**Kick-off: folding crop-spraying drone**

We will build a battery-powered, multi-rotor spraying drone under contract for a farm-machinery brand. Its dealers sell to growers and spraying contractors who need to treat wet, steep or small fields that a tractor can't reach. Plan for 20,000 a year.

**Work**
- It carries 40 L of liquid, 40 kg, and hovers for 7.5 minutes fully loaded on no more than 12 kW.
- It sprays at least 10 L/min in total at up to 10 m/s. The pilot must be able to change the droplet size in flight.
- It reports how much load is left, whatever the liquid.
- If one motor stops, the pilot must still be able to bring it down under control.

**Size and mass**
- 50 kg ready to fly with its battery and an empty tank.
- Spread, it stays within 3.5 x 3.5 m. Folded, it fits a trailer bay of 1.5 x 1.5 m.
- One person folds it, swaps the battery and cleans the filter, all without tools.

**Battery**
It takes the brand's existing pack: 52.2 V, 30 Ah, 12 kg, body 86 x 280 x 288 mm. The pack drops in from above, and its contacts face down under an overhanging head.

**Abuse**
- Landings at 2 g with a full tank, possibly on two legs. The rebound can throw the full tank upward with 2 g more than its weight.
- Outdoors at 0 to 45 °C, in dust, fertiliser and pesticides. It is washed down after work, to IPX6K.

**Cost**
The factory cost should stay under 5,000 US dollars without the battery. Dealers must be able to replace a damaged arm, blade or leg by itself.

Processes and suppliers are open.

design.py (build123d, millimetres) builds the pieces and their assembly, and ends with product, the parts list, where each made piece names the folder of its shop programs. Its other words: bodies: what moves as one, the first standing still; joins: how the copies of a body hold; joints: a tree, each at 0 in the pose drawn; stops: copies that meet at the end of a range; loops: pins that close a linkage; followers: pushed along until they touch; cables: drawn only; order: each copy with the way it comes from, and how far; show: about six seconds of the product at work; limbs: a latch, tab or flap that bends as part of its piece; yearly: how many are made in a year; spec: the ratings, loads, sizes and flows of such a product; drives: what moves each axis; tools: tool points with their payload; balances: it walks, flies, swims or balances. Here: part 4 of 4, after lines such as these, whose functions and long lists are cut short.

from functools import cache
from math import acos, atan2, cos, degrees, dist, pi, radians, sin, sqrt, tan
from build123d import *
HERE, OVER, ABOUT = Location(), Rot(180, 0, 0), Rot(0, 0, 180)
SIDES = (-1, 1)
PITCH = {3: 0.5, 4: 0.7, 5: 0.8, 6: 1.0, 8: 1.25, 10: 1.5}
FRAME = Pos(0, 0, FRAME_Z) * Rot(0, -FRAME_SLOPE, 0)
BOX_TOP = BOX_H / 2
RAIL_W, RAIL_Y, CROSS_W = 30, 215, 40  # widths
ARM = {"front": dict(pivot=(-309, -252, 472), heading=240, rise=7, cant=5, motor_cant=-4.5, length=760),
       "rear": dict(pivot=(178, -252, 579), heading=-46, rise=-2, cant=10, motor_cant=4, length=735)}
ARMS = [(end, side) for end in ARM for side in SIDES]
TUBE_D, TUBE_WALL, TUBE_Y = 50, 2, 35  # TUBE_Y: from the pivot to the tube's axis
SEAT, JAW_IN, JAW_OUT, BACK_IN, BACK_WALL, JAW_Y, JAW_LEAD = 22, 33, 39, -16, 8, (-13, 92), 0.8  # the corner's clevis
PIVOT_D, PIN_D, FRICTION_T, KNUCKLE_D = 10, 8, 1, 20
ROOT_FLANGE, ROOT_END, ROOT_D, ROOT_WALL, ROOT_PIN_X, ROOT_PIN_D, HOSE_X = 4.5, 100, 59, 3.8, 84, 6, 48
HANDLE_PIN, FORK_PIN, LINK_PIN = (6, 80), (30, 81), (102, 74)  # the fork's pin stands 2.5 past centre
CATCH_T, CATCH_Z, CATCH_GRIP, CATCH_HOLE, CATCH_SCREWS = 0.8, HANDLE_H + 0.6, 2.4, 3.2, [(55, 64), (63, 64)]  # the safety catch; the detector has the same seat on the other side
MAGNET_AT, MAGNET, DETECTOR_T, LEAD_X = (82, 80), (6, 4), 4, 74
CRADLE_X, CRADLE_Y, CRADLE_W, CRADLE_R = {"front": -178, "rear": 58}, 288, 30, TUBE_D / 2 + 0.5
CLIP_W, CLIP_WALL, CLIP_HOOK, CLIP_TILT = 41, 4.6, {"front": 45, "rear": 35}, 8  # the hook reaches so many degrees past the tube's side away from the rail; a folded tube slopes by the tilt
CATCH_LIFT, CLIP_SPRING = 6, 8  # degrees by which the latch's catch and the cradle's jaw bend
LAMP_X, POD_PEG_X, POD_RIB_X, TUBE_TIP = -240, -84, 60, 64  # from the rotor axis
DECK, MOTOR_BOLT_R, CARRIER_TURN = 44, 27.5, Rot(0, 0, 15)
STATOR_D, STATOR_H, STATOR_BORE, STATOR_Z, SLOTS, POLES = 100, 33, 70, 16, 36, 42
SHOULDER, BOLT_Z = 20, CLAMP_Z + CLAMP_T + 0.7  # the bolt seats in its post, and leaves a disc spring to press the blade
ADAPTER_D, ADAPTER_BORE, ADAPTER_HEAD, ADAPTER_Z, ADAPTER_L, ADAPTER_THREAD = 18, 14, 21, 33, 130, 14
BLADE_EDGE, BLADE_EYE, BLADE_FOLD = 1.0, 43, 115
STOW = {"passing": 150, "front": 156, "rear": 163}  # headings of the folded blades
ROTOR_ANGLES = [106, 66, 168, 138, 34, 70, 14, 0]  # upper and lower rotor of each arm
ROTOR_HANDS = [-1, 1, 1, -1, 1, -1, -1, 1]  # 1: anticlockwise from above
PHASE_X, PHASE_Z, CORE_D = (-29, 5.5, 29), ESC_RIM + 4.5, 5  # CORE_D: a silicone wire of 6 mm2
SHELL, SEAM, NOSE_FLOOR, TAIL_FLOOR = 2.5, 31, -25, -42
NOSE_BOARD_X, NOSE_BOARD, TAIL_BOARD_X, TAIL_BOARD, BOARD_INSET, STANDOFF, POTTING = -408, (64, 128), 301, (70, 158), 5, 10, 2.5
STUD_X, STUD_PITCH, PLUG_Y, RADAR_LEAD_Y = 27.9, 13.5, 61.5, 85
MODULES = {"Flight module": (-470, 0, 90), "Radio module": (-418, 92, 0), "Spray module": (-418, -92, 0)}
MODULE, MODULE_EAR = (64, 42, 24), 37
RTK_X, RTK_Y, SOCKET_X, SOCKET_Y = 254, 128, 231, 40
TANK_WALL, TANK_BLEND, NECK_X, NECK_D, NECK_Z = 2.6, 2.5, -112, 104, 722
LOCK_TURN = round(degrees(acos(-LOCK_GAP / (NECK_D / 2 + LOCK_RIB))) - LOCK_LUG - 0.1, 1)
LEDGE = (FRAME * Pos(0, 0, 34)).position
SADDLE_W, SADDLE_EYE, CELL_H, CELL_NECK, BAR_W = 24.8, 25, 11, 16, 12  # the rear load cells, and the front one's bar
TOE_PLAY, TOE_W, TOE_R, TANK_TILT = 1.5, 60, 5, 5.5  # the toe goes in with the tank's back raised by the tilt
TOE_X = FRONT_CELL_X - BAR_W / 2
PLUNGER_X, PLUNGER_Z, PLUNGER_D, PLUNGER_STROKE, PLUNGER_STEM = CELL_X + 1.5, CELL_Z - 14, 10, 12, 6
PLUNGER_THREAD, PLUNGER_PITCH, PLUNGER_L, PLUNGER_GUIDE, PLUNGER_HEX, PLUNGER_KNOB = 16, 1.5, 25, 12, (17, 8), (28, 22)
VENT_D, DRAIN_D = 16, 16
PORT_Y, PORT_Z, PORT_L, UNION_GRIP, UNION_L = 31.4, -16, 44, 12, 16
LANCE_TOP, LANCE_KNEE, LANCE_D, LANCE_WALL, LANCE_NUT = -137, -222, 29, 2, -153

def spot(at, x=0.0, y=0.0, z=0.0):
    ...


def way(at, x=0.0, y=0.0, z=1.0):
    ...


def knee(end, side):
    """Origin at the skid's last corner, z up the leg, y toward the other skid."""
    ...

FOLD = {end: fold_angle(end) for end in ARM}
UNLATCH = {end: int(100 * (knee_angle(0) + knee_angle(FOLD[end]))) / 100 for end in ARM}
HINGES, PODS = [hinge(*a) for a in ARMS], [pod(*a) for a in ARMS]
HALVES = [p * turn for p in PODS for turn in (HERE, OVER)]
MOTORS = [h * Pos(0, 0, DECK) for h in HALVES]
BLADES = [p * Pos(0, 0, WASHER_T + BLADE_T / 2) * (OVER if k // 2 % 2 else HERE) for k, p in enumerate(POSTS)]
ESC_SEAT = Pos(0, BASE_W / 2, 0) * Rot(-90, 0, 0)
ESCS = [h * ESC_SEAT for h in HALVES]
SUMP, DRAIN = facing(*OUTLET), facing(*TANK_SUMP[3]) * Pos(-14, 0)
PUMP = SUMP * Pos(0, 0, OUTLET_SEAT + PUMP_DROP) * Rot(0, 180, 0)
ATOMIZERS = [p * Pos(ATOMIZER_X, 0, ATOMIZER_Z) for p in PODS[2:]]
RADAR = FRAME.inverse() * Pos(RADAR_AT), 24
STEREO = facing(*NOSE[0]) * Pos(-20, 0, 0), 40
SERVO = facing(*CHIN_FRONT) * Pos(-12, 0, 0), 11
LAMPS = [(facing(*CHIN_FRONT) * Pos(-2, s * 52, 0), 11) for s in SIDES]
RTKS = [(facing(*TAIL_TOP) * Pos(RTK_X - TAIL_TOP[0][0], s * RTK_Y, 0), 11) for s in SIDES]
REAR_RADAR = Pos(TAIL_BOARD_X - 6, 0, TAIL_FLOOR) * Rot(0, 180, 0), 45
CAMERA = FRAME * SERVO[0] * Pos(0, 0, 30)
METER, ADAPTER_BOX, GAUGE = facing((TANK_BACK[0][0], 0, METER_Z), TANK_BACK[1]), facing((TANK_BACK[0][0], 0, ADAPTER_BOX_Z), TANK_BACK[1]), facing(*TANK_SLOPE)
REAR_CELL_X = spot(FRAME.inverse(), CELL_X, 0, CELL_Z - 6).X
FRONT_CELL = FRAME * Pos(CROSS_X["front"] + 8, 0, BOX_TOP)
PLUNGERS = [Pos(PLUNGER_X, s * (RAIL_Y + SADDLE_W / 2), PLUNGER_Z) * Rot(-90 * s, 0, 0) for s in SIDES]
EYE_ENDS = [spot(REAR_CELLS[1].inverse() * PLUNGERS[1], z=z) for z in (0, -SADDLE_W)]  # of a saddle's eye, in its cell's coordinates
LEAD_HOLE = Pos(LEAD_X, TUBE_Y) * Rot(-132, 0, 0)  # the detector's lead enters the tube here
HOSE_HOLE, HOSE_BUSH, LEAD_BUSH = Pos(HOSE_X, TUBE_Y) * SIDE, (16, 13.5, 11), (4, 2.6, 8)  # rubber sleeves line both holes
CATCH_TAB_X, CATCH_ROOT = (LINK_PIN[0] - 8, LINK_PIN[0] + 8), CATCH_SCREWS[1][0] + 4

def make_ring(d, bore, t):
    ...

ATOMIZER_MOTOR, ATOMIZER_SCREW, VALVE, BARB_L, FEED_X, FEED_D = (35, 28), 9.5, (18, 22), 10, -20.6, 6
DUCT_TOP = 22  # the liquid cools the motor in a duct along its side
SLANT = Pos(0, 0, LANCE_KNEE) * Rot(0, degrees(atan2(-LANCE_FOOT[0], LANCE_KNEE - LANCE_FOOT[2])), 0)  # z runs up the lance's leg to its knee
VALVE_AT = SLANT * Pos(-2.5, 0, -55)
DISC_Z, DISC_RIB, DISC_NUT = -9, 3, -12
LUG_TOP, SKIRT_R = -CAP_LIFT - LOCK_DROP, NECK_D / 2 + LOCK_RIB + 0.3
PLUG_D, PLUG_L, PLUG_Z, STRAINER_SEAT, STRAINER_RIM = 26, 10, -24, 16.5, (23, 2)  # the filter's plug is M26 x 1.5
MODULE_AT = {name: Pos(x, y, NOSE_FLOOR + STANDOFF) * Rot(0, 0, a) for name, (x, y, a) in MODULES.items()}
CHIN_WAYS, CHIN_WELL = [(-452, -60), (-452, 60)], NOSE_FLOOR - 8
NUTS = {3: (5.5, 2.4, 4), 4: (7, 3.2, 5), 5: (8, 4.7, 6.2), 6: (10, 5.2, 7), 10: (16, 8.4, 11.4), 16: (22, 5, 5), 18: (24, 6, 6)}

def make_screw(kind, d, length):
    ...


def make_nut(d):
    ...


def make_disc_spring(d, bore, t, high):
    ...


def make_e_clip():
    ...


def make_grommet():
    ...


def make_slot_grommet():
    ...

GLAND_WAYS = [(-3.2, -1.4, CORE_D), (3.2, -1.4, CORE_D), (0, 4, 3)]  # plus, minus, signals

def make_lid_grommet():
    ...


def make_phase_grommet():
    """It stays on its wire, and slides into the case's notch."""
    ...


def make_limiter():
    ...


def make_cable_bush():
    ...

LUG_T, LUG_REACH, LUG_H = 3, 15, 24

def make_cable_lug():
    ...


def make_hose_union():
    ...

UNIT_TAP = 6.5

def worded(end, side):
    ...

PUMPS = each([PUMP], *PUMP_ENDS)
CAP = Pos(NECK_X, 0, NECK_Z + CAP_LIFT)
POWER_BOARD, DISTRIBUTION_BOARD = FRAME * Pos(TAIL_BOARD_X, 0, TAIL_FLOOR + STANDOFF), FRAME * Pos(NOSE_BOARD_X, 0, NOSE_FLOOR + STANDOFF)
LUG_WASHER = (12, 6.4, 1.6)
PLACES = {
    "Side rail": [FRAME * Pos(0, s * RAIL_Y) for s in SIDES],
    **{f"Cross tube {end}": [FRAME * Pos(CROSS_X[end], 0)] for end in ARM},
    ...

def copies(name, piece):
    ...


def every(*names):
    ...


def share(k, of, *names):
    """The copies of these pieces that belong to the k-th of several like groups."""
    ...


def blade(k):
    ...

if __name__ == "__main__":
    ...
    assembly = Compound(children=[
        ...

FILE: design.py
        *copies("Leg socket sleeve", make_limiter()),  # Leg socket sleeve
        *copies("Rail grommet", make_grommet()),  # Rail grommet
        *copies("Slot grommet", make_slot_grommet()),  # Slot grommet
        *copies("Lid grommet", make_lid_grommet()),  # Lid grommet
        *copies("Phase grommet", make_phase_grommet()),  # Phase grommet
        *copies("Cable bush", make_cable_bush()),  # Cable bush
        *copies("Lead bush", make_ring(LEAD_BUSH[0] + 0.2, *LEAD_BUSH[1:])),  # Lead bush
        *copies("Hose bush", make_ring(HOSE_BUSH[0] + 0.4, *HOSE_BUSH[1:])),  # Hose bush
        *copies("Cable lug", make_cable_lug()),  # Cable lug
        *copies("Lug washer", make_ring(*LUG_WASHER)),  # Lug washer
        *copies("Hose union", make_hose_union()),  # Hose union
        *copies("Impeller clip", make_e_clip()),  # Impeller clip
        *copies("Blade spring", make_disc_spring(20, 10.2, 0.5, 0.85)),  # Blade spring
        *copies("Frame screw", make_screw("ISO7380", 5, 12)),  # Frame screw
        *copies("Leg socket screw", make_screw("ISO4762", 5, 16)),  # Leg socket screw
        *copies("Leg bolt", make_screw("ISO7380", 5, 45)),  # Leg bolt
        *copies("Guide bolt", make_screw("ISO7380", 5, 45)),  # Guide bolt
        *copies("Handle bolt", make_screw("ISO4762", 6, 90)),  # Handle bolt
        *copies("Base bolt", make_screw("ISO4762", 5, 20)),  # Base bolt
        *copies("Motor screw", make_screw("ISO4762", 4, 12)),  # Motor screw
        *copies("Detector screw", make_screw("ISO7380", 3, 10)),  # Detector screw
        *copies("Controller screw", make_screw("ISO7380", 3, 10)),  # Controller screw
        *copies("Controller board screw", make_screw("ISO7380", 3, 5)),  # Controller board screw
        *copies("Motor cover screw", make_screw("ISO7380", 3, 8)),  # Motor cover screw
        *copies("Atomizer screw", make_screw("ISO7380", 3, 6)),  # Atomizer screw
        *copies("Unit screw", make_screw("ISO7380", 3, 8)),  # Unit screw
        *copies("Cradle screw", make_screw("ISO7380", 4, 12)),  # Cradle screw
        *copies("Brace bolt", make_screw("ISO7380", 5, 35)),  # Brace bolt
        *copies("Tank screw", make_screw("ISO4762", 4, 12)),  # Tank screw
        *copies("Load cell screw", make_screw("ISO7380", 4, 12)),  # Load cell screw
        *copies("Battery tray screw", make_screw("ISO7380", 4, 12)),  # Battery tray screw
        *copies("Socket screw", make_screw("ISO7380", 4, 12)),  # Socket screw
        *copies("Tray screw", make_screw("ISO7380", 4, 12)),  # Tray screw
        *copies("Pod screw", make_screw("TAPPING", 3.5, 13)),  # Pod screw
        *copies("Shell screw", make_screw("TAPPING", 3.5, 13)),  # Shell screw
        *copies("Chin screw", make_screw("TAPPING", 3.5, 13)),  # Chin screw
        *copies("Pump screw", make_screw("TAPPING", 2.9, 13)),  # Pump screw
        *copies("Outlet screw", make_screw("ISO4762", 4, 12)),  # Outlet screw
        *copies("Lance screw", make_screw("TAPPING", 2.9, 9.5)),  # Lance screw
        *copies("Catch screw", make_screw("ISO7380", 3, 6)),  # Catch screw
        *copies("Board screw", make_screw("TAPPING", 2.9, 9.5)),  # Board screw
        *copies("Module screw", make_screw("TAPPING", 2.9, 9.5)),  # Module screw
        *copies("Leg nut", make_nut(5)),  # Leg nut
        *copies("Brace nut", make_nut(5)),  # Brace nut
        *copies("Guide nut", make_nut(5)),  # Guide nut
        *copies("Handle nut", make_nut(6)),  # Handle nut
        *copies("Pivot nut", make_nut(10)),  # Pivot nut
        *copies("Lug bolt", make_screw("ISO7380", 6, 16)),  # Lug bolt
        *copies("Battery tray nut", make_nut(4)),  # Battery tray nut
        *copies("Spray disc nut", make_nut(3)),  # Spray disc nut
        *copies("Vent nut", make_nut(VENT_D)),  # Vent nut
        *copies("Lug nut", make_nut(6)),  # Lug nut
    ])


# ---- Pieces ----
def made(name, material, finish):
    return {"folder": name.lower().replace(" ", "_"), "material": material, "finish": finish}


def bought(name, finish, grams, **more):
    return {"bought": name, "finish": finish, "grams": grams, **more}


def standard(name):
    return {"bought": name, "material": "stainless steel 304", "finish": "stainless steel"}


def locked(name):
    """A screw that has no lock nut comes with a nylon locking patch, which does no harm to polycarbonate."""
    return standard(f"{name} with nylon patch")


def thread(male, d, pitch, z0, z1, x=0, y=0):
    return {"male": male, "d": d, "pitch": pitch, "from": [x, y, z0], "to": [x, y, z1]}


AL6061, A356, A380, BLEND, ACETAL = "aluminium 6061-T6", "aluminium A356", "aluminium A380", "PC-ABS V0", "acetal (POM)"
NYLON = "PA6-GF30"
BLACK, DARK, GREY, BLACK_AL, SKID_PAINT = "#27272b plastic", "#414046 plastic", "#b9bcc4 plastic", "#2c2c32 paint", "#454247 paint"
BEARING = standard("BEARING 6805") | {"material": "stainless steel 420"}
CARBON_TUBE = bought("roll-wrapped carbon fibre tube 50 x 46 with an outer glass ply, cut and drilled", "#45454d plastic", 367, material="carbon fibre")
ATOMIZER_UNIT, PUMP_UNIT = "sealed liquid-cooled brushless motor 35 x 28, 52 V 450 W, with CAN driver and valve output", "sealed brushless motor 48 mm 52 V 100 W with magnetic coupling bell"
ROTOR_UNIT = "frameless brushless outrunner motor, stator 100 x 33, 36 slots, 42 poles, 48 KV, 52 V 4000 W, sensorless"
BATTERY_UNIT = "lithium battery pack 14S 52.2 V 30 Ah with power switch, fuse, protection, thermistor and CAN gauge"
RADAR_UNIT, CAMERA_UNIT = "all-round phased-array radar 12 V 12 W", "FPV camera 12 V 3 W on tilt servo with potentiometer"
PLUNGER_UNIT = "spring-loaded indexing plunger M16 x 1.5 with rest position, pin 10 x 12, 10 to 35 N, stainless, with nylon patch"
PIECES = {name: made(name, material, finish) for name, material, finish in [
    ("Side rail", AL6061, BLACK_AL),
    ("Cross tube front", AL6061, BLACK_AL),
    ("Cross tube rear", AL6061, BLACK_AL),
    ("Corner front left", A356, BLACK_AL),
    ("Corner front right", A356, BLACK_AL),
    ("Corner rear left", A356, BLACK_AL),
    ("Corner rear right", A356, BLACK_AL),
    ("Arm cradle front left", NYLON, BLACK),
    ("Arm cradle front right", NYLON, BLACK),
    ("Arm cradle rear left", NYLON, BLACK),
    ("Arm cradle rear right", NYLON, BLACK),
    ("Skid left", AL6061, SKID_PAINT),
    ("Skid right", AL6061, SKID_PAINT),
    ("Leg front", AL6061, SKID_PAINT),
    ("Leg rear", AL6061, SKID_PAINT),
    ("Brace front", AL6061, "aluminium"),
    ("Brace rear", AL6061, "aluminium"),
    ("Brace clamp", NYLON, DARK),
    ("Brace clamp back", NYLON, DARK),
    ("Leg socket front left", NYLON, DARK),
    ("Leg socket front right", NYLON, DARK),
    ("Leg socket rear left", NYLON, DARK),
    ("Leg socket rear right", NYLON, DARK),
    ("Arm root", A380, SKID_PAINT),
    ("Friction plate", ACETAL, BLACK),
    ("Latch handle", NYLON, BLACK),
    ("Handle sleeve", "rubber EPDM", "black rubber"),
    ("Latch link", "stainless steel 304", "stainless steel"),
    ("Latch catch", "stainless spring steel 301", "stainless steel"),
    ("Arm sleeve", "ASA", BLACK),
    ("Motor base", A380, BLACK_AL),
    ("Pod cover", BLEND, DARK),
    ("Controller case", A380, BLACK_AL),
    ("Controller lid", "aluminium 5052-H32", "black anodised aluminium"),
    ("Controller gasket", "foam", "black rubber"),
    ("Controller board", "FR4", "green plastic"),
    ("Stator carrier", A380, "aluminium"),
    ("Motor bell", A380, BLACK_AL),
    ("Motor shaft", "stainless steel 303", "stainless steel"),
    ("Motor cover", NYLON, BLACK),
    ("Blade clamp", AL6061, "black anodised aluminium"),
    ("Blade washer", ACETAL, BLACK),
    ("Blade CCW", NYLON, DARK),
    ("Blade CW", NYLON, DARK),
    ("Adapter shaft", AL6061, "black anodised aluminium"),
    ("Lance left", NYLON, DARK),
    ("Lance right", NYLON, DARK),
    ("Spray disc", "PP", DARK),
    ("Spray disc ring", "PP", DARK),
    ("Tank", "HDPE", "#e9e1d3 plastic"),
    ("Tank cap", "PP", "#4a3c3c plastic"),
    ("Cap gasket", "foam", "black rubber"),
    ("Outlet gasket", "rubber FKM", "black rubber"),
    ("Strainer", "PP", BLACK),
    ("Pump housing", "PP-GF30", BLACK),
    ("Pump cup", "PP-GF30", BLACK),
    ("Impeller", "PP-GF30", BLACK),
    ("Battery guide left", NYLON, "#5c5558 plastic"),
    ("Battery guide right", NYLON, "#5c5558 plastic"),
    ("Battery tray", "aluminium 5052-H32", SKID_PAINT),
    ("Nose cover", BLEND, GREY),
    ("Nose tray", BLEND, GREY),
    ("Chin", BLEND, DARK),
    ("Tail cover", BLEND, GREY),
    ("Tail tray", BLEND, GREY),
    ("Distribution board", "FR4", "green plastic"),
    ("Power board", "FR4", "green plastic"),
    ("Busbar", "copper", "steel"),
    ("Latch eccentric", "stainless steel 420", "stainless steel"),
]} | {
    "Arm tube front left": CARBON_TUBE,
    "Arm tube front right": CARBON_TUBE,
    "Arm tube rear left": CARBON_TUBE,
    "Arm tube rear right": CARBON_TUBE,
    "Arm detector": bought("Hall switch 4.5 to 24 V, open collector, potted", BLACK, 6),
    "Handle magnet": bought("neodymium disc magnet 6 x 4, epoxy coated", BLACK, 0.8),
    "Arm lamp red": bought("LED ring lamp 12 V 1 W, red", "#ff3b30 plastic", 12),
    "Arm lamp green": bought("LED ring lamp 12 V 1 W, green", "#5cf0a8 plastic", 12),
    "Motor stator": bought(ROTOR_UNIT, "copper", 980),
    "Motor magnet ring": bought(ROTOR_UNIT, SKID_PAINT, 400),
    "Bearing outer ring": BEARING,
    "Bearing inner ring": BEARING,
    "Thermal pad": bought("self-adhesive thermal pad 66 x 13 x 1.25, 6 W/mK", "grey rubber", 3, material="silicone"),
    "Power board potting": bought("two-part silicone potting compound", "grey rubber", 60, material="silicone"),
    "Distribution board potting": bought("two-part silicone potting compound", "grey rubber", 48, material="silicone"),
    "Circlip": bought("circlip DIN 471 25 x 1.2, stainless", "stainless steel", 2, flexible=True),
    "Blade bolt": bought("low-head shoulder screw 10 x 20 M8, stainless, thread lock", "stainless steel", 25, threads=[thread(True, 8, PITCH[8], -SHOULDER, -SHOULDER - 13)]),
    "Pivot bolt": bought("hexagon fitted bolt M10 x 90, stainless", "stainless steel", 66, threads=[thread(True, PIVOT_D, PITCH[10], -76, -90)]),
    "Radio aerial": bought("whip antenna 2.4 and 5.8 GHz, M18 x 1 socket", BLACK, 25, threads=[thread(False, ADAPTER_D, 1, 13, 26)]),
    "Lance nut": bought("thin lock nut M18 x 1, stainless", "stainless steel", 11, threads=[thread(False, ADAPTER_D, 1, 0, 6)]),
    "Atomizer motor": bought(ATOMIZER_UNIT, "aluminium", 125, material="aluminium 6061-T6"),  # hard anodised; its duct is lined with stainless steel
    "Atomizer motor shaft": bought(ATOMIZER_UNIT, "stainless steel", 3, threads=[thread(True, 3, PITCH[3], DISC_NUT, DISC_NUT - 5)]),
    "Solenoid valve": bought("in-line solenoid valve 12 V 3 W with barbs for 6 and 5 mm bore, normally shut", BLACK, 28),
    "Tank rivet nut": bought("closed-end sealed rivet nut M4, stainless", "stainless steel", 2, threads=[thread(False, 4, PITCH[4], 0, -11)]),
    "Cap vent": bought("tank air valve M16 x 1.5 with seal, opens inward at 5 mbar, 30 L/min at 15 mbar", BLACK, 4, threads=[thread(True, VENT_D, 1.5, 3, -8)]),
    "Drain cock": bought("push-in tank drain cock with FKM grommet, for a 16 mm hole", BLACK, 6, material="PP"),
    "Filter plug": bought("wing screw plug M26 x 1.5 with FKM seal", BLACK, 8, material="PP", threads=[thread(True, PLUG_D, 1.5, 0, -PLUG_L)]),
    "Filter cock": bought("push-in quarter-turn plug cock 19 x 46 with 11 mm way and FKM seals", BLACK, 11, material="PP"),
    "Impeller magnet": bought("four-pole ring magnet 20 x 10 x 10 with a flat in its bore, encapsulated", BLACK, 15),
    "Impeller bush": bought("flanged carbon-graphite plain bush 4 x 6 x 19.5", BLACK, 0.8),
    "Thrust washer": bought("alumina thrust washer 11 x 4 x 1.5 with a D bore, lapped", "white plastic", 0.5),
    "Pump motor": bought(PUMP_UNIT, BLACK, 210),
    "Pump motor rotor": bought(PUMP_UNIT, "steel", 80),
    "Pump O-ring": {"bought": "ORING 46x2", "material": "rubber FKM"},
    "Flow meter": bought("two-channel electromagnetic flow meter 12 V, 12 L/min", BLACK, 240),
    "Spray adapter": bought("sealed four-way junction box 60 V 10 A", BLACK, 60),
    "Level gauge": bought("liquid level sensor 12 V with a gasket groove", BLACK, 55),
    "Load cell rear": bought("tension and compression load cell 50 kg with tapped saddle", BLACK_AL, 50,
                             threads=[{"male": False, "d": PLUNGER_THREAD, "pitch": PLUNGER_PITCH, "from": list(EYE_ENDS[0]), "to": list(EYE_ENDS[1])}]),
    "Load cell front": bought("flat beam load cell 50 kg with bearing bar", "stainless steel", 110),
    "Tank plunger": bought(PLUNGER_UNIT, "stainless steel", 36, threads=[thread(True, PLUNGER_THREAD, PLUNGER_PITCH, 0, -PLUNGER_L)]),
    "Tank plunger pin": bought(PLUNGER_UNIT, BLACK, 30),
    "Battery": bought(BATTERY_UNIT, "#6a6366 plastic", 11400),
    "Battery head": bought(BATTERY_UNIT, GREY, 600),
    "Battery socket": bought("floating blind-mate battery connector 60 V, 300 A, 650 A for 30 s, with CAN contacts; it floats 1.5 mm", BLACK, 160),
    "Flight module": bought("flight controller module 12 V 8 W with IMU, compass, barometer and RTK receiver", "aluminium", 110),
    "Radio module": bought("radio link module 12 V 6 W", BLACK, 90),
    "Spray module": bought("two-channel brushless driver module 52 V 10 A with flow, level and load cell inputs", BLACK, 110),
    "Radar base": bought(RADAR_UNIT, "#77777c plastic", 150),
    "Radome": bought(RADAR_UNIT, GREY, 300),
    "Rear radar": bought("rearward and downward radar 12 V 4 W", GREY, 220),
    "Stereo camera": bought("stereo vision module 12 V 3 W", DARK, 70),
    "Camera servo": bought(CAMERA_UNIT, DARK, 55),
    "Camera": bought(CAMERA_UNIT, DARK, 70),
    "Spotlight": bought("LED spotlight module 12 V 3 W", "#dcdcdc plastic", 20),
    "RTK aerial": bought("helical GNSS antenna", GREY, 30),
    "Pump spindle": bought("ground axle pin 4 x 32 with two clip grooves and a flat, hard-chromed", "stainless steel", 3, material="stainless steel 316"),
    "Fork pin": bought("hardened dowel pin ISO 8734 8 x 16", "stainless steel", 6, material="stainless steel 420"),
    "Fork bush": bought("polymer plain bush 8 x 10 x 5", BLACK, 0.2, material="PA6-GF30"),
    "Pivot bush": bought("polymer plain bush 10 x 12 x 20", BLACK, 1, material="PA6-GF30"),
    "Link pin": bought("hardened dowel pin ISO 8734 8 x 32", "stainless steel", 12, material="stainless steel 420"),
    "Root pin": bought("glass-epoxy dowel 6 x 10", DARK, 0.5, material="FR4"),
    "Base pin": bought("glass-epoxy dowel 4 x 12", "green plastic", 0.3, material="FR4"),
    "Frame rivet nut": bought("countersunk rivet nut M4, stainless", "stainless steel", 1.2, threads=[thread(False, 4, PITCH[4], 0, -10)]),
    "Leg socket sleeve": bought("flanged compression limiter M5 x 4", "stainless steel", 1.4, material="stainless steel 304"),
    "Rail grommet": bought("cable grommet 6 x 12 x 2", "black rubber", 1, material="rubber EPDM"),
    "Slot grommet": bought("edge grommet strip for 2 mm sheet, 210 long", "black rubber", 3, material="rubber EPDM"),
    "Lid grommet": bought("split sealing grommet for a 15 mm hole, 2 x 5 and 1 x 3 mm", "black rubber", 1, material="rubber EPDM"),
    "Phase grommet": bought("slide-in sealing grommet for a 5 mm wire", "black rubber", 0.4, material="rubber EPDM"),
    "Cable bush": bought("flanged cable bush for a 14 mm bore", BLACK, 1, material="PA6"),
    "Lead bush": bought("rubber sleeve grommet for a 4 mm hole, 8 long", "black rubber", 0.1, material="rubber EPDM"),
    "Hose bush": bought("rubber sleeve grommet for a 16 mm hole, 11 long", "black rubber", 0.9, material="rubber EPDM"),
    "Cable lug": bought("right-angle cable lug 50 mm2 M6, tinned", "steel", 20, material="copper"),
    "Lug washer": bought("conical spring washer DIN 6796 M6, stainless, pressed flat", "stainless steel", 1, material="stainless steel 304"),
    "Hose union": bought("push-in fitting M8 x 1 for 8 mm hose, stainless, FKM seals", "stainless steel", 14, threads=[thread(True, 8, 1, 0, -UNION_GRIP)]),
    "Impeller clip": standard("DIN6799 3.2"),
    "Blade spring": bought("disc spring DIN 2093 C 20 x 10.2 x 0.5, free 1.15, 250 N, stainless", "stainless steel", 1, flexible=True),
    "Frame screw": locked("ISO7380 M5x12"),
    "Leg socket screw": locked("ISO4762 M5x16"),
    "Leg bolt": standard("ISO7380 M5x45"),
    "Guide bolt": standard("ISO7380 M5x45"),
    "Handle bolt": standard("ISO4762 M6x90"),
    "Base bolt": locked("ISO4762 M5x20"),
    "Motor screw": locked("ISO4762 M4x12"),
    "Detector screw": locked("ISO7380 M3x10"),
    "Controller screw": locked("ISO7380 M3x10"),
    "Controller board screw": locked("ISO7380 M3x5"),
    "Motor cover screw": locked("ISO7380 M3x8"),
    "Atomizer screw": locked("ISO7380 M3x6"),
    "Unit screw": locked("ISO7380 M3x8"),
    "Cradle screw": locked("ISO7380 M4x12"),
    "Brace bolt": standard("ISO7380 M5x35"),
    "Tank screw": locked("ISO4762 M4x12"),
    "Load cell screw": locked("ISO7380 M4x12"),
    "Battery tray screw": standard("ISO7380 M4x12"),
    "Socket screw": locked("ISO7380 M4x12"),
    "Tray screw": locked("ISO7380 M4x12"),
    "Pod screw": standard("TAPPING 3.5x13"),
    "Shell screw": standard("TAPPING 3.5x13"),
    "Chin screw": standard("TAPPING 3.5x13"),
    "Pump screw": standard("TAPPING 2.9x13"),
    "Outlet screw": locked("ISO4762 M4x12"),
    "Lance screw": standard("TAPPING 2.9x9.5"),
    "Catch screw": locked("ISO7380 M3x6"),
    "Board screw": standard("TAPPING 2.9x9.5"),
    "Module screw": standard("TAPPING 2.9x9.5"),
    "Leg nut": standard("ISO7040 M5"),
    "Brace nut": standard("ISO7040 M5"),
    "Guide nut": standard("ISO7040 M5"),
    "Handle nut": standard("ISO7040 M6"),
    "Pivot nut": standard("ISO7040 M10"),
    "Lug bolt": standard("ISO7380 M6x16"),
    "Battery tray nut": standard("ISO10511 M4"),
    "Spray disc nut": standard("ISO10511 M3"),
    "Vent nut": bought("gland lock nut M16 x 1.5", BLACK, 1.2, material="PA6", threads=[thread(False, VENT_D, 1.5, 0, 5)]),
    "Lug nut": bought("all-metal lock nut ISO 7042 M6, stainless", "stainless steel", 2.5, material="stainless steel 304", threads=[thread(False, 6, PITCH[6], 0, NUTS[6][2])]),
}
PIECES["Latch catch"]["flexible"] = True
PIECES["Adapter shaft"]["threads"] = [thread(True, ADAPTER_D, 1, ADAPTER_L - ADAPTER_THREAD, ADAPTER_L)]
for name, k, z in (("Radar base", RADAR[1], 0), ("Stereo camera", STEREO[1], 0), ("Camera servo", SERVO[1], 0), ("Spotlight", LAMPS[0][1], 0),
                   ("RTK aerial", RTKS[0][1], 0), ("Rear radar", REAR_RADAR[1], 0), ("Atomizer motor", ATOMIZER_SCREW, LANCE_WALL)):
    PIECES[name]["threads"] = [thread(False, 3, PITCH[3], z, UNIT_TAP, y=s * k) for s in SIDES]

# ---- What moves, and what holds ----
BODIES, JOINS, JOINTS, LOOPS, STOPS, DRIVES, LIMBS, FOLLOWERS = {"frame": []}, [], [], [], [], [], [], []
ARM_NAMES = [worded(*a) for a in ARMS]
ROTOR_NAMES = [f"{arm} {level} rotor" for arm in ARM_NAMES for level in ("upper", "lower")]
BLADE_NAMES = [rotor.replace("rotor", f"blade {n}") for rotor in ROTOR_NAMES for n in (1, 2)]


def hinged(name, on, moves, parts, at, **more):
    BODIES[moves] = parts
    JOINTS.append({"name": name, "type": "hinge", "on": on, "moves": moves, "at": list(at.position), "axis": list(way(at)), **more})


def place_of(copy):
    name, n = copy.rsplit("-", 1)
    return PLACES[name][int(n) - 1]


def limb(name, copy, box, root, axis, angle):
    """A part of a piece that bends; all is given in the piece's coordinates."""
    at = place_of(copy)
    LIMBS.append({"name": name, "of": copy, "box": box, "at": list(spot(at, *root)), "axis": list(way(at, *axis)), "range": [0, angle]})


def join(how, first, second):
    JOINS.extend([a, b, how] for a in first for b in second)


def stowed(k, heading):
    """Joint values that lay the four blades of arm k side by side, turned by heading from the arm toward its latch."""
    values = {}
    for r in (2 * k, 2 * k + 1):
        turn = heading * (1 if way(HINGES[k]).Z > 0 else -1) - 90 - ROTOR_ANGLES[r]
        values |= {ROTOR_NAMES[r]: turn * ROTOR_HANDS[r], BLADE_NAMES[2 * r]: 84, BLADE_NAMES[2 * r + 1]: -84}
    return values

for k, ((end, side), name, at) in enumerate(zip(ARMS, ARM_NAMES, HINGES)):
    arm, tube = f"{name} arm", every(f"Arm tube {name}")
    own = lambda *names: share(k, 4, *names)
    lamp = share(k % 2, 2, "Arm lamp red" if end == "front" else "Arm lamp green")
    hung = share(k % 2, 2, *(["Radio aerial"] if end == "front" else ["Lance nut", "Lance left", "Lance right", "Lance screw", "Atomizer screw", "Atomizer motor", "Solenoid valve", "Hose bush"]))
    first = stowed(k % 2, STOW["passing"]) | stowed(k % 2 + 2, 0) | ({f"{ARM_NAMES[k - 2]} latch link": UNLATCH["front"]} if end == "rear" else {})
    first, clip = first | {f"{name} catch": CATCH_LIFT}, every(f"Arm cradle {name}")
    limb(f"{name} catch", *own("Latch catch"), [[CATCH_ROOT, 55, -1], [115, 100, 10]], (CATCH_ROOT, 67, CATCH_T / 2), (0, -1, 0), CATCH_LIFT)
    limb(f"{name} clip", *clip, [[-CLIP_W, -40, -45], [CLIP_W, 45, -1]], (0, 0.5 - CRADLE_R - CLIP_WALL / 2, -1), (-1, 0, 0), CLIP_SPRING)
    FOLLOWERS.append({"joint": f"{name} clip", "between": clip + tube, "toward": -1})
    hinged(f"{name} fold", "frame", arm, tube + lamp + hung + own(
        "Arm root", "Root pin", "Pivot bush", "Fork bush", "Lead bush", "Friction plate", "Latch catch", "Catch screw", "Arm detector", "Detector screw", "Controller gasket", "Lid grommet", "Phase grommet",
        "Cable bush", "Arm sleeve", "Motor base", "Base pin", "Base bolt", "Pod cover", "Pod screw", "Controller case", "Controller lid",
        "Controller board", "Thermal pad", "Controller board screw", "Controller screw", "Stator carrier", "Motor stator", "Motor screw", "Bearing outer ring", "Adapter shaft"),
        at * OVER, range=[-0.15, FOLD[end]], after=first, holds_by=clip + tube)
    hinged(f"{name} latch", "frame", f"{name} handle", own("Latch handle", "Handle sleeve", "Handle magnet"), at * Pos(*HANDLE_PIN))
    hinged(f"{name} latch link", f"{name} handle", f"{name} link", own("Latch link", "Fork pin", "Link pin"), at * Pos(*LINK_PIN), range=[0, UNLATCH[end]], after=first)
    LOOPS.append({"between": [f"{name} link", arm], "at": list(spot(at, *FORK_PIN)), "axis": list(way(at))})
    STOPS += [{"joint": f"{name} fold", "at": 0, "between": own("Arm root") + every(f"Corner {name}")}, {"joint": f"{name} fold", "at": FOLD[end], "between": tube + clip}]
    STOPS += [{"joint": f"{name} latch link", "at": 0, "between": own("Latch handle", "Arm root")},
              {"joint": f"{name} latch link", "at": UNLATCH[end], "between": tube + clip}]  # through the loop
    join("glue", tube, own("Arm root", "Arm sleeve", "Motor base") + lamp)
    join("press", own("Root pin", "Pivot bush", "Fork bush", "Lead bush"), own("Arm root"))
    join("press", own("Fork pin", "Link pin"), own("Latch link"))
    join("press", own("Handle sleeve"), own("Latch handle"))
    join("press", own("Cable bush"), own("Adapter shaft"))
    join("press", own("Friction plate"), own("Arm root"))
    join("glue", own("Handle magnet"), own("Latch handle"))
    join("glue", every(f"Corner {name}"), [every("Side rail")[k % 2], f"Cross tube {end}-1"])  # structural epoxy
    join("press", own("Leg socket sleeve"), every(f"Leg socket {name}"))
    join("press", own("Adapter shaft"), own("Motor base")[1:])

for k, name in enumerate(ROTOR_NAMES):
    own = lambda *names: share(k, 8, *names)
    hinged(name, f"{ARM_NAMES[k // 2]} arm", name, own("Motor bell", "Motor magnet ring", "Motor shaft", "Bearing inner ring", "Circlip", "Motor cover",
           "Motor cover screw", "Blade clamp", "Blade washer", "Blade spring", "Blade bolt"), MOTORS[k] * Pos(0, 0, STATOR_Z + 10) * (HERE if ROTOR_HANDS[k] * (-1) ** k > 0 else OVER))
    DRIVES.append({"joint": name, "by": own("Motor stator", "Motor magnet ring"), "rated": 11, "peak": 19, "speed": 15000})  # 55 and 95 A; speed without load; 1290 rpm and up to 9.6 N m in loaded hover
    join("press", own("Base pin"), own("Motor base"))
    join("glue", own("Motor stator"), own("Stator carrier"))
    join("glue", own("Motor magnet ring"), own("Motor bell"))
    join("press", own("Bearing outer ring"), own("Stator carrier"))
    join("glue", own("Bearing inner ring"), own("Motor shaft"))
    join("press", own("Motor bell"), own("Motor shaft"))
    join("press", own("Phase grommet"), own("Controller case"))
    join("glue", own("Controller gasket"), own("Controller lid"))  # gasket and pad are self-adhesive on one face
    join("glue", own("Thermal pad"), own("Controller case"))
    join("snap", own("Lid grommet"), own("Controller lid"))
    for b in (2 * k, 2 * k + 1):
        hinged(BLADE_NAMES[b], name, BLADE_NAMES[b], [blade(b)], BLADES[b], range=[-BLADE_FOLD, BLADE_FOLD], holds_by=[share(b, 16, "Blade washer")[1], blade(b)])

for k, side in enumerate(("left", "right")):
    own = lambda *names: share(k, 2, *names)
    hinged(f"{side} atomizer", f"rear {side} arm", f"{side} spray disc", own("Atomizer motor shaft", "Spray disc", "Spray disc ring", "Spray disc nut"), ATOMIZERS[k])
    hinged(f"{side} pump", "frame", f"{side} impeller", own("Pump motor rotor", "Impeller", "Impeller magnet", "Impeller bush"), PUMPS[k] * (OVER if k else HERE))
    DRIVES += [{"joint": f"{side} atomizer", "by": own("Atomizer motor", "Atomizer motor shaft"), "rated": 0.25, "peak": 0.4, "speed": 84000},  # 6 L/min takes 0.22 N m
               {"joint": f"{side} pump", "by": own("Pump motor", "Pump motor rotor"), "rated": 0.1, "peak": 0.2, "speed": 48000}]
    join("press", own("Spray disc"), own("Atomizer motor shaft"))  # this centres it; a flat drives it and a lock nut keeps it on
    join("weld", own("Spray disc ring"), own("Spray disc"))  # ultrasonic
    join("press", own("Hose bush"), share(k + 2, 4, "Arm root"))
    join("press", own("Impeller bush"), own("Impeller"))
    join("overmould", own("Pump spindle"), own("Pump cup"))
    join("overmould", own("Impeller magnet"), own("Impeller"))
    join("magnet", own("Impeller magnet"), own("Pump motor rotor"))  # coupled through the cup's wall, without touching

hinged("camera tilt", "frame", "camera", every("Camera"), CAMERA * Rot(-90, 0, 0), range=[-45, 55])
DRIVES.append({"joint": "camera tilt", "by": every("Camera servo", "Camera"), "rated": 0.1, "peak": 0.25, "speed": 90})
join("rests", every("Tank"), every("Load cell rear", "Load cell front"))
for k, side in enumerate(("left", "right")):
    name, unit = f"{side} tank plunger", share(k, 2, "Tank plunger pin", "Tank plunger")
    BODIES[name] = unit[:1]
    JOINTS.append({"name": name, "type": "slide", "on": "frame", "moves": name, "at": list(spot(PLUNGERS[k])), "axis": list(way(PLUNGERS[k])),
                   "range": [0, PLUNGER_STROKE], "holds_by": unit})
    STOPS += [{"joint": name, "at": end, "between": unit} for end in (0, PLUNGER_STROKE)]
join("crimp", every("Tank rivet nut"), every("Tank"))
RAILS, CROSS_TUBES = every("Side rail"), every("Cross tube front", "Cross tube rear")
for k, tube in enumerate(3 * RAILS + 3 * CROSS_TUBES):
    join("crimp", share(k, 12, "Frame rivet nut"), [tube])
for k in (0, 1):
    join("snap", share(k, 2, "Rail grommet"), [RAILS[k]])
    join("snap", share(k, 2, "Slot grommet"), [CROSS_TUBES[k]])
join("rests", every("Battery"), every("Battery tray"))
join("snap", every("Battery head"), every("Battery guide left"))
join("press", every("Drain cock"), every("Tank"))
join("snap", every("Filter cock"), every("Pump housing"))
join("solder", every("Busbar"), every("Power board"))
for name in ("Power board", "Distribution board"):
    join("glue", every(f"{name} potting"), every(name))
hinged("tank cap", "frame", "tank cap", every("Tank cap", "Cap vent", "Vent nut", "Cap gasket"), CAP * Pos(0, 0, LUG_TOP), range=[0, LOCK_TURN], holds_by=every("Cap gasket", "Tank"))
STOPS += [{"joint": "tank cap", "at": angle, "between": every("Tank cap", "Tank")} for angle in (0, LOCK_TURN)]


# ---- Order of assembly ----
def put(parts, travel=60, side=(0, 0, 1), at=None):
    """A step for each copy; it comes from that side of its own place, or of the place given."""
    return [{"put": [c], "from": list(way(place_of(c) if at is None else at, *side)), "travel": travel} for c in parts]


def put_unit(parts, travel=60, side=(0, 0, 1)):
    return [put(parts[:1], travel, side)[0] | {"put": parts}]


def group(name, first, steps, at, travel, side=(0, 0, 1)):
    return [{"group": name, "steps": [{"put": first}, *steps]}, *put([f"@{name}"], travel, side, at)]


def motor_steps(k):
    own = lambda *names: share(k, 8, *names)
    bearings = [share(2 * k + n, 16, "Bearing outer ring", "Bearing inner ring") for n in (0, 1)]
    bell = group(f"bell {k + 1}", own("Motor bell"), put(own("Motor shaft", "Motor magnet ring"), 80, DOWN), MOTORS[k], 90)
    motor = put_unit(bearings[0], side=DOWN) + put_unit(bearings[1]) + put(own("Motor stator")) + bell + put(own("Circlip"), 20, DOWN)
    return group(f"motor {k + 1}", own("Stator carrier"), motor, MOTORS[k], 140) + put(own("Motor screw"), 100)


def controller_steps(k):
    """The ring lugs of the motor's and the arm cable's wires are screwed to the board before the lid goes on."""
    own = lambda *names: share(k, 8, *names)
    inside = put(own("Thermal pad", "Controller board", "Controller board screw", "Phase grommet", "Controller gasket", "Controller lid", "Lid grommet"), 30, DOWN, ESCS[k])
    return group(f"controller {k + 1}", own("Controller case"), inside, ESCS[k], 40) + put(own("Controller screw"))


def propeller_steps(k):
    own = lambda *names: share(k, 8, *names)
    washers = own("Blade washer")
    return put(own("Motor cover", "Motor cover screw") + washers[::2] + [blade(2 * k), blade(2 * k + 1)] + washers[1::2] + own("Blade clamp", "Blade spring", "Blade bolt"), 90, at=MOTORS[k])


def lance_steps(k):
    own = lambda *names: share(k, 2, *names)
    inside = put_unit(own("Atomizer motor", "Atomizer motor shaft"), side=(0, -1, 0)) + put(own("Solenoid valve"), side=(0, -1, 0))
    closing = [{"put": half, "path": [list(way(PODS[k + 2], 0, s, 0) * 19), list(way(PODS[k + 2], 0, s, -1) * 60)]} for half, s in (([f"@lance {k + 1}"], 1), (own("Lance left"), -1))]
    return (put(own("Hose bush", "Lance nut")) + group(f"lance {k + 1}", own("Lance right"), inside, HERE, 0)[:1] + closing
            + put(own("Lance screw", "Atomizer screw"), 30) + group(f"disc {k + 1}", own("Spray disc"), put(own("Spray disc ring")), ATOMIZERS[k], 40, DOWN)
            + put(own("Spray disc nut")))


def arm_steps(k):
    own = lambda *names: share(k, 4, *names)
    at, halves = HINGES[k], (2 * k, 2 * k + 1)
    steps = put(own("Arm root"), 120, (-1, 0, 0)) + put(own("Root pin", "Pivot bush", "Fork bush", "Lead bush"), 70)
    steps += put(share(k % 2, 2, "Arm lamp red" if k < 2 else "Arm lamp green") + own("Arm sleeve"), 320)
    for h in halves:
        fittings = put(share(h, 8, "Base pin"), 30) + (put(own("Adapter shaft"), 180, DOWN) + put(own("Cable bush")) if h % 2 else [])
        steps += group(f"base {h + 1}", share(h, 8, "Motor base"), fittings, HALVES[h], 60)
    steps += put(own("Base bolt")) + [s for h in halves for s in motor_steps(h) + controller_steps(h)] + put(own("Pod cover"), 180) + put(own("Pod screw"), 80)
    steps += [s for h in halves for s in propeller_steps(h)] + (put(share(k, 2, "Radio aerial")) if k < 2 else lance_steps(k - 2))
    steps += put(own("Latch link"), 30, (0, 1, 0)) + put(own("Fork pin")) + put(own("Friction plate"), 20, DOWN)
    handle = put(own("Latch eccentric"), 80) + put(own("Handle magnet"), 20, DOWN) + put(own("Handle sleeve"), 40, (1, 0, 0))
    return (group(f"arm {k + 1}", every(f"Arm tube {ARM_NAMES[k]}"), steps, at, 60, (1, 0, 0))
            + put(own("Pivot bolt"), 100) + put(own("Pivot nut"), 20) + group(f"handle {k + 1}", own("Latch handle"), handle, at, 0)[:1]
            + [{"put": [f"@handle {k + 1}"], "path": [list(way(at, 0, 1, 0) * 17), list(way(at, 1, 0, 0) * 60)]}]
            + put(own("Link pin")) + put(own("Handle bolt"), 100) + put(own("Handle nut"), 20)
            + put(own("Arm detector"), side=DOWN) + put(own("Detector screw", "Latch catch", "Catch screw")))


def between_gussets(k, name, travel):
    """These come up along the leg, between its socket's gussets."""
    return [{"put": [c], "path": [list(way(place_of(c)) * travel), list(way(knee(*ARMS[k]), 0, 0.3, -1) * 50)]} for c in share(k, 4, name)]


def skid_steps(side):
    steps = []
    for end in ARM:
        k = ARMS.index((end, side))
        steps += put([f"Leg {end}-{k % 2 + 1}"], 80) + put(every(f"Leg socket {worded(end, side)}"), 70) + between_gussets(k, "Leg socket sleeve", 5)
        steps += put([f"Brace clamp-{k + 1}"], 30, (1, 0, 0)) + put([f"Brace clamp back-{k + 1}"], 30, (-1, 0, 0))
        steps += put([f"Leg {part}-{n}" for n in (k + 1, k + 5) for part in ("bolt", "nut")])
    return steps


def corner_steps(end):
    return [s for side in SIDES for s in put(every(f"Corner {worded(end, side)}"), 60, (0, side, 0))]


def potted(name):
    return [{"put": every(f"{name} potting"), "in_place": "poured"}]


def pump_steps(k):
    own = lambda *names: share(k, 2, *names)
    clip = [list(way(PUMPS[k], -1, 0, 0) * 5), list(way(PUMPS[k], *DOWN) * 30)]
    impeller = group(f"impeller {k + 1}", own("Impeller magnet"), put(own("Impeller", "Impeller bush"), side=DOWN), PUMPS[k], 50, DOWN)
    impeller += put(own("Thrust washer"), 30, DOWN) + [{"put": own("Impeller clip"), "path": clip}]
    return (group(f"cup {k + 1}", own("Pump spindle"), put(own("Pump cup")) + put(own("Pump O-ring"), 50, DOWN) + impeller, PUMPS[k], 40)
            + put_unit(own("Pump motor", "Pump motor rotor")) + put(own("Pump screw"), 80))


def unit_steps(parts, n, mouth=1):
    """A unit and its two screws, which come in through the shell's open side."""
    return put_unit(parts) + [{"put": [c], "path": [list(way(place_of(c)) * 12), list(way(FRAME) * 90 * mouth)]} for c in share(n, 8, "Unit screw")]


DOWN = (0, 0, -1)
ORDER = [
    {"put": every("Cross tube rear")}, *corner_steps("rear"), *put(every("Side rail"), 60, (-1, 0, 0)),
    *group("front frame", every("Cross tube front"), corner_steps("front"), FRAME, 60, (-1, 0, 0)), *put(every("Frame screw")),
    *group("landing gear", every("Skid left"), skid_steps(-1) + put(every("Brace front", "Brace rear"))
           + group("right skid", every("Skid right"), skid_steps(1), HERE, 60, (0, 1, 0)) + put(every("Brace bolt", "Brace nut")), FRAME, 80, DOWN),
    *[s for k in range(4) for s in between_gussets(k, "Leg socket screw", 16.5)],
    *put(every("Frame rivet nut", "Rail grommet", "Slot grommet"), 30), *put(every(*[f"Arm cradle {name}" for name in ARM_NAMES]), 60, (0, 1, 0)), *put(every("Cradle screw"), 80),
    *put(every("Load cell rear", "Load cell front", "Load cell screw", "Battery socket", "Socket screw")),
    *put(every("Battery guide left", "Battery guide right"), 80, DOWN), *put(every("Guide bolt", "Guide nut"), 70), *put(every("Battery tray"), 60, DOWN), *put(every("Battery tray screw", "Battery tray nut"), 20),
    *[s for k in range(4) for s in arm_steps(k)],
    *group("nose tray", every("Nose tray"),
           group("chin", every("Chin"), unit_steps(every("Camera servo", "Camera"), 2) + unit_steps(["Spotlight-1"], 3) + unit_steps(["Spotlight-2"], 4), FRAME, 40, DOWN)
           + put(every("Chin screw"), 70) + group("distribution", every("Distribution board"), potted("Distribution board"), FRAME, 90)
           + put(every(*MODULES, "Module screw") + share(0, 2, "Board screw"), 70), FRAME, 50, (-1, 0, 0)),
    *group("tail tray", every("Tail tray"), unit_steps(every("Rear radar"), 7)
           + group("power", every("Power board"), put(every("Busbar")) + potted("Power board") + put(every("Lug bolt", "Cable lug", "Lug washer", "Lug nut")), FRAME, 90)
           + put(share(1, 2, "Board screw"), 90), FRAME, 50, (1, 0, 0)),
    *put(every("Tray screw")),
    *group("nose cover", every("Nose cover"), unit_steps(every("Radar base", "Radome"), 0, -1) + unit_steps(every("Stereo camera"), 1, -1), FRAME, 20),
    *group("tail cover", every("Tail cover"), unit_steps(["RTK aerial-1"], 5, -1) + unit_steps(["RTK aerial-2"], 6, -1), FRAME, 45), *put(every("Shell screw"), 30),
    *group("tank", every("Tank"), put(every("Tank rivet nut", "Drain cock"))
           + group("pumps", every("Pump housing"), pump_steps(0) + pump_steps(1) + put(every("Hose union", "Filter cock")) + put(["Outlet gasket-1"], at=PUMP), SUMP, 60)
           + put(every("Outlet screw", "Strainer", "Filter plug", "Flow meter", "Spray adapter"), 80)
           + group("gauge", every("Level gauge"), put(["Outlet gasket-2"], side=DOWN), GAUGE, 80) + put(every("Tank screw"), 80), HERE, 0)[:1],
    {"put": ["@tank"], "turn": {"at": list(LEDGE + way(FRAME, 1, 0, 0) * TOE_X), "axis": [0, -1, 0], "angle": TANK_TILT},
     "path": [list(way(FRAME * Rot(0, -TANK_TILT, 0), 1, 0, 0) * BAR_W), [0, 0, 480]]},
    *[s for k in (0, 1) for s in put_unit(share(k, 2, "Tank plunger", "Tank plunger pin"), 110)],
    *group("cap", every("Tank cap"), put(every("Cap vent", "Vent nut")) + put(every("Cap gasket"), 40, DOWN), HERE, 0)[:1],
    put(["@cap"], 40, at=CAP)[0] | {"turn": {"at": list(CAP.position), "axis": [0, 0, 1], "angle": LOCK_TURN - 2}},
    *put_unit(every("Battery", "Battery head"), 320),
]


# ---- Cables and hoses ----
def on(body, at, *points):
    return [(body, spot(at, *p)) for p in points]


def run(d, corners, finish="black rubber"):
    """A cable along straight legs, with bends of four diameters' radius where there is room."""
    points = [p for _, p in corners]
    legs = [b - a for a, b in zip(points, points[1:])]
    ways = [leg.normalized() for leg in legs]
    need = [0, *(4 * d * tan(radians(a.get_angle(b)) / 2) for a, b in zip(ways, ways[1:])), 0]
    room = [min(1, (leg.length - 0.5) / max(need[k] + need[k + 1], 0.1)) for k, leg in enumerate(legs)]
    through = [[corners[0][0], points[0], ways[0]]]
    for k, (body, p) in enumerate(corners[1:-1], 1):
        t = need[k] * min(room[k - 1], room[k])
        through += [[body, p - ways[k - 1] * t, ways[k - 1]], [body, p + ways[k] * t, ways[k]]] if t > 1 else [[body, p, ways[k]]]
    through.append([corners[-1][0], points[-1], ways[-1]])
    return {"d": d, "finish": finish, "through": [[body, list(p), list(w)] for body, p, w in through]}


def coiled(arm, head):
    """The arm cable's slack: a loose coil in the tube, tied at the pod, which pays out the 80 mm that folding takes."""
    lead, turns = COIL_PITCH / (2 * pi), [head * Pos(COIL_END - COIL_PITCH * n / 4, 0) * Rot(-90 * n, 0, 0) for n in range(int(4 * COIL_TURNS), -1, -1)]
    x, y, z = SLEEVE_END
    first, last = ([arm, list(p), list(way(head, 1, 0, 0))] for p in (spot(turns[0], COIL_END - x, -y, z), spot(head, x, y, z)))
    return [first, *([arm, list(spot(at, z=COIL_R)), list(way(at, lead, -COIL_R, 0))] for at in turns), last]


def from_tail(s, y, lane):
    """Out of the tail tray, along the rear cross tube, and through its corner into the rail."""
    x, z, across, level = LANES[lane]
    return on("frame", FRAME, (266, s * y, z - 2), (x, s * y, z - 2), (x, s * 144, z), (215, s * (168 + across), level + 7),
              (178, s * (RAIL_Y + across - 12), level + 7), (150, s * (RAIL_Y + across), level))


def to_nose(s, y, lane, *ending):
    """Along a rail, through the front corner and cross tube, onto the distribution board unless it has another ending."""
    across, z = LANES[lane][2:]
    x, high = -341 - across, max(z, -10)
    return on("frame", FRAME, (-300, s * (RAIL_Y + across), z), (x, s * 172, high), (x, s * y, high), (-366, s * y, high), *(ending or [(-386, s * y, high), (-386, s * y, -8)]))


def arm_cables(k):
    (end, s), arm, at, head = ARMS[k], f"{ARM_NAMES[k]} arm", HINGES[k], PODS[k]
    y, z, studs, plug = (17, -8, (0, 1), -13) if end == "front" else (42, 7, (2, 3), 1)
    start = on("frame", FRAME, (256, s * (y + 1), z))
    if end == "front":
        feed = on("frame", FRAME, (225, s * (y + 12), z), (228, s * 150, -10), (166, s * (RAIL_Y + 1), -9), (110, s * RAIL_Y, -7), (40, s * (RAIL_Y - 5.5), -5),
                  (-170, s * (RAIL_Y - 3), -6)) + on("frame", at, (-25, TUBE_Y - 1, -2))
    else:
        feed = on("frame", FRAME, (224, s * (y + 12), z), (231, s * 142, 4)) + on("frame", at, (-45, TUBE_Y, 0))
    cable = run(ARM_CABLE_D, start + feed + on("frame", at, (0, TUBE_Y, 0)) + on(arm, at, (SEAT + 4, TUBE_Y, 0), (HOSE_X + 12, TUBE_Y + 3, 0)))
    cables, tip = [cable | {"through": cable["through"] + coiled(arm, head)}], on(arm, head, SLEEVE_END)
    for n, aside in zip(studs, (-10, 0) if end == "front" else (-5, 5)):
        for x in (-STUD_X, STUD_X):
            stud, high = s * STUD_PITCH * (n + 0.5), z - TAIL_FLOOR - STANDOFF + 3 * (x > 0)
            cables.append(run(CORE_D, start + on("frame", POWER_BOARD, (x, s * (y + aside), high), (x, stud, 8)), "red rubber" if x > 0 else "black rubber"))
    cables.append(run(3, start + on("frame", POWER_BOARD, (plug, s * (y + 6), 46), (plug, s * PLUG_Y, 36), (plug, s * PLUG_Y, 16))))
    for h in HALVES[2 * k:2 * k + 2]:
        cables += [run(d, tip + on(arm, h * ESC_SEAT, (x, v, -32 - x), (x, v, 7))) for x, v, d in GLAND_WAYS]
        cables += [run(CORE_D, on(arm, h * ESC_SEAT, (x, -27, PHASE_Z), (x, -44, PHASE_Z)) + on(arm, h, (0.85 * x, 45 - abs(x) / 7, DECK + STATOR_Z - 4))) for x in PHASE_X]
    cables.append(run(2.5, tip + on(arm, head, (-110, 4, -4), (LAMP_X, 4, -4), (LAMP_X, 0, -25))))
    cables.append(run(2.5, tip + on(arm, head, (-110, -4, -4), (130 - ARM[end]["length"], -4, -4)) + on(arm, at * LEAD_HOLE, (0, 0, 12), (0, 0, 34)) + on(arm, at, (LEAD_X, 70, -CATCH_Z - DETECTOR_T))))
    return cables


def side_cables(s):
    front, rear = ARMS.index(("front", s)), ARMS.index(("rear", s))
    cables, x = arm_cables(front) + arm_cables(rear), -400 - 4 * s
    # An aerial's lead crosses the hinge inside the arm cable's sleeve
    cables.append(run(3, on("frame", FRAME, (x, 71, 16), (x, s * 52, 16), (-352, s * 52, -4), (-352, s * 175, -4)) + on("frame", HINGES[front], (-36, TUBE_Y, 0), (BACK_IN, TUBE_Y, 0))))
    cables.append(run(3, on(f"{ARM_NAMES[front]} arm", PODS[front], SLEEVE_END, (0, 0, 0), (0, 0, -ADAPTER_Z - ADAPTER_L))))
    cables.append(run(6, on("frame", POWER_BOARD, (15, s * PLUG_Y, 16), (15, s * PLUG_Y, 44)) + from_tail(s, 57, "signals") + to_nose(s, 26, "signals")))
    cables.append(run(3, on("frame", FRAME * RTKS[s > 0][0], (0, 0, 0), (0, 0, -16)) + on("frame", FRAME, (288, s * 100, 36), (288, s * 63, 14))
                      + from_tail(s, 63, "aerial") + to_nose(s, 36, "aerial", (-436, s * 26, 12), (-449, s * 24, 5))))
    cables.append(run(3, on("frame", FRAME, (REAR_CELL_X, s * RAIL_Y, BOX_TOP), (REAR_CELL_X, s * (RAIL_Y + 1), 14)) + to_nose(s, 44, "load cell")))
    # Spraying
    arm, at, head, nozzle = f"{ARM_NAMES[rear]} arm", HINGES[rear], PODS[rear], ATOMIZERS[s > 0]
    down_lance = lambda y: on(arm, head, (0, y, 0), (0, y, -175))
    cables += [
        run(8, on("frame", PUMP, (PORT_L + UNION_L, s * PORT_Y, PORT_Z), (PORT_L + UNION_L + 20, s * PORT_Y, PORT_Z)) + on("frame", METER, (80, s * PORT_Y, 16), (52, s * PORT_Y, 16)), HOSE),
        run(8, on("frame", METER, (-52, s * PORT_Y, 16), (-74, s * PORT_Y, 16)) + on("frame", HERE, (14, s * 170, 468), (30, s * 242, 482), (100, s * 250, 505))
            + on(arm, at, (HOSE_X - 3, -36, 0), (HOSE_X - 3, TUBE_Y - 9, 0), (170, TUBE_Y, 0)) + on(arm, head, (-100, 0, 0)) + down_lance(2.5)
            + on(arm, head * VALVE_AT, (0, 0, 57), (0, 0, VALVE[1])), HOSE),
        run(FEED_D, on(arm, head * VALVE_AT, (0, 0, 0), (0, 0, -26)) + on(arm, nozzle, (FEED_X, 0, 38), (FEED_X, 0, DUCT_TOP)), HOSE),
        run(5, on(arm, head, SLEEVE_END) + down_lance(-4) + on(arm, head * SLANT, (9.4, -1, 3), (9.4, -1, -66), (5, -4, -90)) + on(arm, nozzle, (8, -4, LANCE_WALL + ATOMIZER_MOTOR[1]))),
        run(2, on(arm, head * VALVE_AT, (0, 6, 0), (0, 6, -38)) + on(arm, nozzle, (6, 8, LANCE_WALL + ATOMIZER_MOTOR[1]))),
        run(6, on("frame", ADAPTER_BOX, (0, s * 16, 26), (0, s * 16, 54)) + on("frame", HERE, (96, s * 84, 205) if s < 0 else (70, s * 84, 250))
            + on("frame", PUMP, (24, s * 88, 0))),
    ]
    return cables


ARM_CABLE_D, COIL_R, COIL_PITCH, COIL_TURNS, COIL_END, SLEEVE_END = 14, 15, 130, 3.5, -90, (-56, -9, 13)
# Lanes of the small cables: x and z in the rear corner; distance from the middle and z in the rail
LANES = {"signals": (242, 13, -2, 10), "aerial": (244, 8, 5, 12), "supply": (243, 3, 5, 7), "load cell": (0, 0, 0, 14), "spray": (0, 0, -5.5, -15.5)}
HOSE = "#d9c6ae plastic"  # hoses of 8 x 6 and feed tubes of 6 x 5 carry the liquid; they stand among the cables
# Rails: 52.2 V from the battery through its own switch and fuse, 240 A in loaded hover and 615 A for seconds at full thrust;
# from the distribution board, 12 V 5 A for the flight and radio modules alone, and a second 12 V 5 A with a fuse for each outside branch.
# Battery socket -> two 50 mm2 leads -> busbars of the power board -> a 100 A fuse and two 6 mm2 silicone wires for each controller (30 A in hover, 77 A peak).
# A controller measures its current and temperature, limits at 100 A, trips at 120 A, takes its throttle by wire or CAN, and reports on CAN; three 6 mm2 wires go to its motor.
# An arm cable is a sleeve round unbroken wires: four for power, 12 V, CAN, two throttles, the detector's line, and the aerial's lead or the atomizer's 52 V (15 A fuse).
# The atomizers drive their valves. Each detector has its own input on the flight module, which arms only when all four latches are shut.
# Power board -> a 52 V lead with a 10 A fuse and two signal cables -> distribution board -> flight, radio and spray modules, radars, cameras, spotlights, load cells.
# The flight module reads the battery's gauge on CAN, and the pack's voltage from a divider.
# Coaxial leads join the radio module to the front aerials, and the flight module to the RTK aerials.
# Spray module -> spray lead -> adapter on the tank -> pumps, flow meter, level gauge. There are no brakes or encoders; the stop button is on the remote.
CABLES = [
    *side_cables(-1), *side_cables(1),
    *[run(11, on("frame", FRAME, (SOCKET_X + 15, y, 40)) + on("frame", lug, (LUG_REACH, 0, 68), (LUG_REACH, 0, LUG_H)), colour)
      for y, lug, colour in zip((16, -16), PLACES["Cable lug"], ("red rubber", "black rubber"))],
    run(3, on("frame", FRAME, (SOCKET_X + 15, 0, 36), (318, 0, 30)) + on("frame", POWER_BOARD, (17, 73, 56), (17, 73, 16))),
    run(5, on("frame", POWER_BOARD, (7, -73, 6), (7, -73, 36)) + from_tail(-1, 61, "supply") + to_nose(-1, 16, "supply")),
    run(4, on("frame", FRAME * REAR_RADAR[0], (0, RADAR_LEAD_Y, 0), (0, RADAR_LEAD_Y, -49)) + from_tail(1, 61, "supply") + to_nose(1, 16, "supply")),
    run(6, on("frame", ADAPTER_BOX, (0, -24, 7), (0, -90, 7)) + on("frame", FRAME, (REAR_CELL_X, 3 - RAIL_Y, -75), (REAR_CELL_X + 1, -RAIL_Y - 2, -1), (REAR_CELL_X - 60, -RAIL_Y - 9, -14), (-200, 5.5 - RAIL_Y, -17))
        + to_nose(-1, 60, "spray", (-412, -56, 8), (-432, -71, 4))),
    run(4, on("frame", ADAPTER_BOX, (12, 12, 13)) + on("frame", METER, (-34, 12, 13))),
    run(4, on("frame", ADAPTER_BOX, (0, 24, 7), (0, 168, 7)) + on("frame", HERE, (-232, 156, 372), (-292, 104, 354)) + on("frame", GAUGE, (0, 25, 8))),
    *[run(4, on("frame", FRAME * at, (0, 0, 0), (0, 0, -18)) + on("frame", FRAME, (-432, y, 40), (-432, y, -8))) for (at, _), y in ((RADAR, -10), (STEREO, 10))],
    *[run(3, on("frame", FRAME * at, (0, 0, 0), (0, 0, -11)) + on("frame", FRAME, (x, y, -38), (x, y, 14), (-432, 0.7 * y, 14), (-432, 0.7 * y, -8)))
      for (at, _), (x, y) in zip((*LAMPS, SERVO), (*CHIN_WAYS, (CHIN_WAYS[0][0], CHIN_WAYS[0][1] + 4)))],
    *[run(4, on("frame", FRAME * at, (0, 0, MODULE[2]), (0, 0, 42)) + on("frame", FRAME, (-420, 0.4 * at.position.Y, 27), (-420, 0.4 * at.position.Y, -8))) for at in MODULE_AT.values()],
    run(3, on("frame", FRONT_CELL, (-8, 0, 3.5), (-48, 0, 3.5), (-48, 0, -36))),
]


def parked(arms, heading, joints=ROTOR_NAMES):
    return {name: value + 360 * TURNS * (name in ROTOR_NAMES) for k in arms for name, value in stowed(k, heading).items() if name in joints}


# By hand, fold one side and then the other, front arm first, with the battery in, and spread them in the reverse order: with one side folded it tips at 12 degrees as the next arm swings out, with both front arms folded at 6, open or folded at 25.
# The show, in which nothing can tip, folds both sides together.
TURNS, SPRAYING = 4, {f"{side} {unit}": 2880 for side in ("left", "right") for unit in ("pump", "atomizer")}
SHOW = [
    {"move": parked((0, 1), STOW["passing"]) | parked((2, 3), 0) | SPRAYING | {"camera tilt": 55}, "seconds": 3, "steady": True},
    {"move": parked(range(4), 0, BLADE_NAMES) | {"camera tilt": 0} | {f"{name} catch": CATCH_LIFT for name in ARM_NAMES}, "seconds": 0.8},
    {"move": {f"{name} latch link": UNLATCH["front"] for name in ARM_NAMES[:2]}, "seconds": 1},
    {"move": {f"{name} latch link": UNLATCH["rear"] for name in ARM_NAMES[2:]}, "seconds": 1},
    {"move": parked((0, 1), STOW["front"]) | {f"{name} catch": 0 for name in ARM_NAMES}, "seconds": 0.2},
    {"move": parked((2, 3), STOW["rear"]), "seconds": 0.6},
]
ARM_LIFT = 325  # N: 440 from two rotors at 4 kW, less the arm's own weight at 2 g
TANK_LIFT = 860  # N: the full tank on a bump that lifts it by 2 g more than its weight
product = {
    "name": "Agricultural spraying drone, coaxial eight-rotor, 40 L",
    "yearly": 20000,
    "pieces": PIECES, "bodies": BODIES, "joins": JOINS, "joints": JOINTS, "loops": LOOPS, "stops": STOPS, "drives": DRIVES,
    "limbs": LIMBS, "followers": FOLLOWERS,
    "tools": [{"on": "Tank-1", "at": [NECK_X, 0, 500], "payload_kg": 40}],
    "balances": True,
    "cables": CABLES,
    "order": ORDER,
    "show": SHOW,
    "spec": {"loads": [{"on": every("Motor base")[2 * k], "newtons": ARM_LIFT, "way": list(way(PODS[k]))} for k in (0, 2)]
                      + [{"in": "Pump housing-1", "bar": 2}, {"on": "Tank-1", "newtons": TANK_LIFT, "way": [0, 0, 1]}],
             "grams": 50000, "volts": 52.2, "watts": 12000, "run_hours": 0.125, "use": "outdoor", "celsius": [0, 45],
             "flows": [{"of": "water", "bar": 0.1, "in": [NECK_X, 0, NECK_Z - 10], "out": list(spot(PUMP, PORT_L - 10, s * PORT_Y, PORT_Z)), "bore": 1} for s in SIDES]},
}
